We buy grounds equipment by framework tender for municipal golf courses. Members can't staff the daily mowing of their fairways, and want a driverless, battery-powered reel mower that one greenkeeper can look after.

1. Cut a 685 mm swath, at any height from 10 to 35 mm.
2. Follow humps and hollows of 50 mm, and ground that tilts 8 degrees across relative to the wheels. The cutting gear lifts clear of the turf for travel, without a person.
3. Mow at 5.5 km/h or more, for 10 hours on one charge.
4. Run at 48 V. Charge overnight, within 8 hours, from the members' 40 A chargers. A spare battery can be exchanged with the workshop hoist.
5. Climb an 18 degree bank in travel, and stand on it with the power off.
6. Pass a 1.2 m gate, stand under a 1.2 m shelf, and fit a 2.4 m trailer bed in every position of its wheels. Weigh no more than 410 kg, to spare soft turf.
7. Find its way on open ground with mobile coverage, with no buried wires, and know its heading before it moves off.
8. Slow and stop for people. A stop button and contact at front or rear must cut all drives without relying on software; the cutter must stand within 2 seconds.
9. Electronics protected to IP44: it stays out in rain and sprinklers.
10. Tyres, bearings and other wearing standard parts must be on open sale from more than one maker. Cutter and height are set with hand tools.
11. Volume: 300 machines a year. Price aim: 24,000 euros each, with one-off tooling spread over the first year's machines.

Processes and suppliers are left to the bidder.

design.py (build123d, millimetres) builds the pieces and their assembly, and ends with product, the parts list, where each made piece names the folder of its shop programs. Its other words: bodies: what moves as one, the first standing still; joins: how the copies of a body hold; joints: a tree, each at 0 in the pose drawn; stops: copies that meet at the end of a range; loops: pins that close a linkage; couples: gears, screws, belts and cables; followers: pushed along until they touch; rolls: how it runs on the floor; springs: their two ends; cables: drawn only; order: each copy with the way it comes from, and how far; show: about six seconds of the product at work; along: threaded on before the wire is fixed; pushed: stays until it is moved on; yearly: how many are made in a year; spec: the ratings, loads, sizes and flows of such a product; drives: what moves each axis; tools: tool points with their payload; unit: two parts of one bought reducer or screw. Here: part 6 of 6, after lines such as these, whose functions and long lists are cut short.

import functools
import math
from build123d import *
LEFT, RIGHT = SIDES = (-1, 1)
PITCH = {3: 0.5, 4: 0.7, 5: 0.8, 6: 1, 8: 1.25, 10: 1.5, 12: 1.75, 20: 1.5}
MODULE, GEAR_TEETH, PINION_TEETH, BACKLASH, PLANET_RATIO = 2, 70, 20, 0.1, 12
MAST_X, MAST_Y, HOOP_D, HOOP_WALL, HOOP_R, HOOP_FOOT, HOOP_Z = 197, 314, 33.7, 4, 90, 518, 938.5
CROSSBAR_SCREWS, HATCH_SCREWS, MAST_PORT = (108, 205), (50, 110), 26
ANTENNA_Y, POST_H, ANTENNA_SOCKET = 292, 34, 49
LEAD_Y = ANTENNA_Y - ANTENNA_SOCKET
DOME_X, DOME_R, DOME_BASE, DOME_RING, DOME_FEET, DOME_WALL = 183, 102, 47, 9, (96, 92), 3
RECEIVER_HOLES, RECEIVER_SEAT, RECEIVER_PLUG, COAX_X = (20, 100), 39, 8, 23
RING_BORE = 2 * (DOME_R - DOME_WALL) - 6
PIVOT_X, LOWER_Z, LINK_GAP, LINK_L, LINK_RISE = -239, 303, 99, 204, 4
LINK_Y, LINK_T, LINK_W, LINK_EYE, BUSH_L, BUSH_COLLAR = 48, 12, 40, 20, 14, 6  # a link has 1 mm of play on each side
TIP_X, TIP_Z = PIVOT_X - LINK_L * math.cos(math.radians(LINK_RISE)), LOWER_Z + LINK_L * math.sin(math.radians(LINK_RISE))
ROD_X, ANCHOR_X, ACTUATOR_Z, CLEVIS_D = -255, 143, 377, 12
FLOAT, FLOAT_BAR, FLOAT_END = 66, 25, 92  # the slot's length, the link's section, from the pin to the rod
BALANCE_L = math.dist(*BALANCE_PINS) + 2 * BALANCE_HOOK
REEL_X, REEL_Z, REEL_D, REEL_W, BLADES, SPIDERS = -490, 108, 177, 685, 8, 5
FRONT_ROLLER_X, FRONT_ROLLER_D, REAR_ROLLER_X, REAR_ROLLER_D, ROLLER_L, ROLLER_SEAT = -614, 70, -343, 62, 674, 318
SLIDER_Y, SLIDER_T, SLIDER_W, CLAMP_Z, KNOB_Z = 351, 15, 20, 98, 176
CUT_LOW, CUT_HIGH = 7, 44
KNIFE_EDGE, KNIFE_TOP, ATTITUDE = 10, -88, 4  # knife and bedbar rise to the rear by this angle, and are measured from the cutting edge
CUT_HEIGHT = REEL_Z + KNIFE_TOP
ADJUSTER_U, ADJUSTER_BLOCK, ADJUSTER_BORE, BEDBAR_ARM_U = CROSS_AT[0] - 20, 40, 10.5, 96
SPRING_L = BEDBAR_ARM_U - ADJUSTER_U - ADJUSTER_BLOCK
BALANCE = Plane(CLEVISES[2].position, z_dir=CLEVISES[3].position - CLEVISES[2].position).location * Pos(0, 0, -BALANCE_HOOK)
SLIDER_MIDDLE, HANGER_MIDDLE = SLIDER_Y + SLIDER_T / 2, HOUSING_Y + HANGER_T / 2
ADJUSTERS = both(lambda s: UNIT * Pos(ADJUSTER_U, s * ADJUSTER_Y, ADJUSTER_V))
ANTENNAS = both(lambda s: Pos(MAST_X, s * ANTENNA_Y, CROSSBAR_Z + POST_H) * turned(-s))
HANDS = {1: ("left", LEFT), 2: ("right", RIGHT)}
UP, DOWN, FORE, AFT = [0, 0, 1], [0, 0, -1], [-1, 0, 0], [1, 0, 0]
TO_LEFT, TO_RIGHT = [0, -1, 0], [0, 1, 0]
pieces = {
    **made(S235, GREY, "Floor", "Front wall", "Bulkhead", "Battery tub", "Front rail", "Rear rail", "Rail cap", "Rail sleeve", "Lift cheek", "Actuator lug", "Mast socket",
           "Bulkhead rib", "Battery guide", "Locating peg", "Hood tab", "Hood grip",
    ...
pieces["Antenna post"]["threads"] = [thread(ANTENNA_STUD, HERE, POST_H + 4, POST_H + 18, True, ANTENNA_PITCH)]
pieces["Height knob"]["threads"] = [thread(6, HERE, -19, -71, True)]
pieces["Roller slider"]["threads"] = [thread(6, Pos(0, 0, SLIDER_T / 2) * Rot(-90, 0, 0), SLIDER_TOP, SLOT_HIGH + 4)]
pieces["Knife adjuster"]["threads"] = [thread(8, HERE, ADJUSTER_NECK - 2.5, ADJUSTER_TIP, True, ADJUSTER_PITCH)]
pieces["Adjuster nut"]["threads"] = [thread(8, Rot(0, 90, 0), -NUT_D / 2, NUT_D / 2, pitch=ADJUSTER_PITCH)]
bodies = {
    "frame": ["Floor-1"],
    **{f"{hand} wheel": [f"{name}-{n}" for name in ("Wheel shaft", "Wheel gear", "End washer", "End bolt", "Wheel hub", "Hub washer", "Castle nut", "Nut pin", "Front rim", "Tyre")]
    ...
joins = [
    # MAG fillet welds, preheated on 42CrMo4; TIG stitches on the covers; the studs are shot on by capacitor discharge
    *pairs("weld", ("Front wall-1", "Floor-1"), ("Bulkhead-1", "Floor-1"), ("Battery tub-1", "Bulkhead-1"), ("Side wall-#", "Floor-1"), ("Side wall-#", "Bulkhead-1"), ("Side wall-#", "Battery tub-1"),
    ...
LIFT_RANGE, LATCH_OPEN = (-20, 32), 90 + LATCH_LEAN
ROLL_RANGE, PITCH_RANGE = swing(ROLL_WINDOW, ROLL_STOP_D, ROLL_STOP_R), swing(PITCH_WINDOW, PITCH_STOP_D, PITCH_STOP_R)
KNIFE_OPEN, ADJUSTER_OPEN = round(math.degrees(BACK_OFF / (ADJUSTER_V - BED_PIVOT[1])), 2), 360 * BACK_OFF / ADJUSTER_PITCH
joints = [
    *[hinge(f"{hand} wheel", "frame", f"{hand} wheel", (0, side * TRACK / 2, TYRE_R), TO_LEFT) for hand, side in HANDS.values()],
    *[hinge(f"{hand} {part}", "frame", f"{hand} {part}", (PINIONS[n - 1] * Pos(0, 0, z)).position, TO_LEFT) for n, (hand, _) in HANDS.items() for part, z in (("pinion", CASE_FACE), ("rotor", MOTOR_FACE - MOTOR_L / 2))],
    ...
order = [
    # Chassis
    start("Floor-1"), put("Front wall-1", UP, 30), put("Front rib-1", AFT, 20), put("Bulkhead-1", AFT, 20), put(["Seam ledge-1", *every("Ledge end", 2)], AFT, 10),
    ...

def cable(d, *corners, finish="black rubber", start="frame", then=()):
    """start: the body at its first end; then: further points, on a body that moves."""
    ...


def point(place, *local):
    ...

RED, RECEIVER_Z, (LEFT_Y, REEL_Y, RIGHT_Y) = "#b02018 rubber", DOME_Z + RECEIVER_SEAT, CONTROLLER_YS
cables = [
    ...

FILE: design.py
    cable(3, (DOME_X + RING_BORE / 2 - 1.5, 0, RECEIVER_Z + 14), (DOME_X + 32, 0, RECEIVER_Z + 14)),
    *[cable(2.8, point(place, 0, ANTENNA_SOCKET, -10), (MAST_X, side * LEAD_Y, 957), (MAST_X + 14, side * (LEAD_Y - 12), 956), (MAST_X + 14, side * 60, 957),
            (MAST_X + 6, side * MAST_PORT, 957), (MAST_X + 6, side * MAST_PORT, RECEIVER_Z - 22), (DOME_X + COAX_X, side * MAST_PORT, RECEIVER_Z - RECEIVER_PLUG)) for side, place in zip(SIDES, ANTENNAS)],
]

product = {
    "name": "Autonomous reel mower",
    "yearly": 300,
    "pieces": pieces,
    "bodies": bodies,
    "joins": joins,
    "joints": joints,
    "stops": [
        *[{"joint": "float.slide", "at": end, "between": ["Clevis pin-2", "Float link-1"]} for end in (0, FLOAT)],
        *[{"joint": "unit roll", "at": side * ROLL_RANGE, "between": ["Roll stop-1", "Roll pin-1"]} for side in SIDES],
        *[{"joint": "unit pitch", "at": side * PITCH_RANGE, "between": ["Pitch screw-1", "Pitch stop-1"]} for side in SIDES],
        *[{"joint": f"{hand} adjuster", "at": ADJUSTER_OPEN, "between": [f"Adjuster nut-{n}", f"Knife adjuster-{n}"]} for n, (hand, _) in HANDS.items()],
        *[{"joint": "cut height", "at": height - CUT_HEIGHT, "between": ["Roller slider-1", "Clamp bolt-1"]} for height in (CUT_LOW, CUT_HIGH)],
        {"joint": "hood", "at": 0, "between": ["Hood-1", "Hood pad-1"]},
        *[{"joint": f"{hand} latch", "at": LATCH_OPEN, "between": [f"Latch handle-{n}", f"Latch base-{n}"]} for n, (hand, _) in HANDS.items()],
    ],
    "loops": [
        *[{"between": [f"{hand} upper link", "channel"], "at": [TIP_X, side * (LINK_Y + LINK_T / 2), TIP_Z + LINK_GAP], "axis": TO_RIGHT} for hand, side in HANDS.values()],
        {"between": ["float pin", "lower link"], "at": [ROD_X, 0, ACTUATOR_Z], "axis": TO_RIGHT},
        # Each click wheel is drawn against its block by the spring, and its shank has room to tilt by under a degree
        *[{"between": ["cutting unit", f"{hand} adjuster"], "type": "ball", "at": list(ADJUSTERS[n - 1].position)} for n, (hand, _) in HANDS.items()],
        {"between": ["cutting unit", "right knob"], "type": "slot", "along": TO_RIGHT, "at": [FRONT_ROLLER_X, SLIDER_MIDDLE, KNOB_Z - 6], "axis": UP},
    ],
    "couples": [
        *[{"follows": f"{hand} pinion", "drive": f"{hand} wheel", "ratio": -GEAR_TEETH / PINION_TEETH, "between": [f"Pinion-{n}", f"Wheel gear-{n}"]} for n, (hand, _) in HANDS.items()],
        *[{"follows": f"{hand} rotor", "drive": f"{hand} pinion", "ratio": PLANET_RATIO, "between": [f"Gearbox input-{n}", f"Gearbox output-{n}"], "unit": True} for n, (hand, _) in HANDS.items()],
        # Both knobs drive, a turn at a time each, with the clamp bolts eased
        {"follows": "cut height", "drive": "left knob", "ratio": PITCH[6] / 360, "between": ["Roller slider-1", "Height knob-1"]},
    ],
    # The unit's weight keeps the pin at the front end of its slot until the ground lifts the unit
    "followers": [{"joint": "float.slide", "between": ["Clevis pin-2", "Float link-1"], "pushed": True}],
    "springs": [{"copy": f"Knife spring-{n}", "from": ["cutting unit", list(point(place, ADJUSTER_BLOCK, 0, 0))], "to": ["bedbar", list(point(place, ADJUSTER_BLOCK + SPRING_L, 0, 0))]}
                for n, place in enumerate(ADJUSTERS, 1)]
    + [{"copy": "Balance spring-1", "from": ["frame", list(point(BALANCE, 0, 0, 0))], "to": ["lower link", list(point(BALANCE, 0, 0, BALANCE_L))]}],
    "rolls": {"along": FORE, "wheels": [["left wheel", "Tyre-1"], ["right wheel", "Tyre-2"], ["rear wheel", "Tyre-3"], ["front roller", "Front roller-1"], ["rear roller", "Rear roller-1"]]},
    # Wheels: 4.8 N m (7.2 peak) at 3000 rpm through 42:1 at 93 %, 6.3 km/h; climbing 20 degrees takes 183 N m each. Lift: 3 kN on the lever's 71 mm.
    "drives": [
        *[{"joint": f"{hand} wheel", "by": [f"Wheel motor-{n}", f"Wheel rotor-{n}"], "rated": 186, "peak": 280, "speed": 428, "brake": True} for n, (hand, _) in HANDS.items()],
        {"joint": "lift", "by": ["Actuator case-1", "Actuator rod-1"], "rated": 210, "peak": 210, "speed": 9, "brake": True},
        {"joint": "reel", "by": ["Reel motor-1", "Reel motor output-1"], "rated": 5, "peak": 9, "speed": 13200, "brake": True},
    ],
    "tools": [{"on": "Bedknife-1", "at": [REEL_X + KNIFE_EDGE, 0, CUT_HEIGHT], "payload_kg": 0}],
    "cables": cables,
    "order": order,
    "show": [
        {"move": {"lift": LIFT_RANGE[1], "roll": -250}, "seconds": 1.2},
        {"move": {"unit roll": 6, "unit pitch": 5, "swivel": 180, "roll": -100}, "seconds": 1},
        {"move": {"unit roll": 0, "unit pitch": 0, "roll": 0}, "seconds": 0.5},
        {"move": {"lift": 0, "reel": 720, "roll": 200}, "seconds": 1},
        {"move": {"roll": 1100, "reel": 4320}, "seconds": 2.8, "steady": True},
    ],
    # IPX4: covers, seals, entry plates and filters close the electronics' bay, whose board is varnished; the drives in the open bay below are sealed by themselves
    "spec": {"size": [1905, 1077, 1077], "grams": 365000, "volts": 48, "ip": 44, "run_hours": 10, "watts": 800},
}
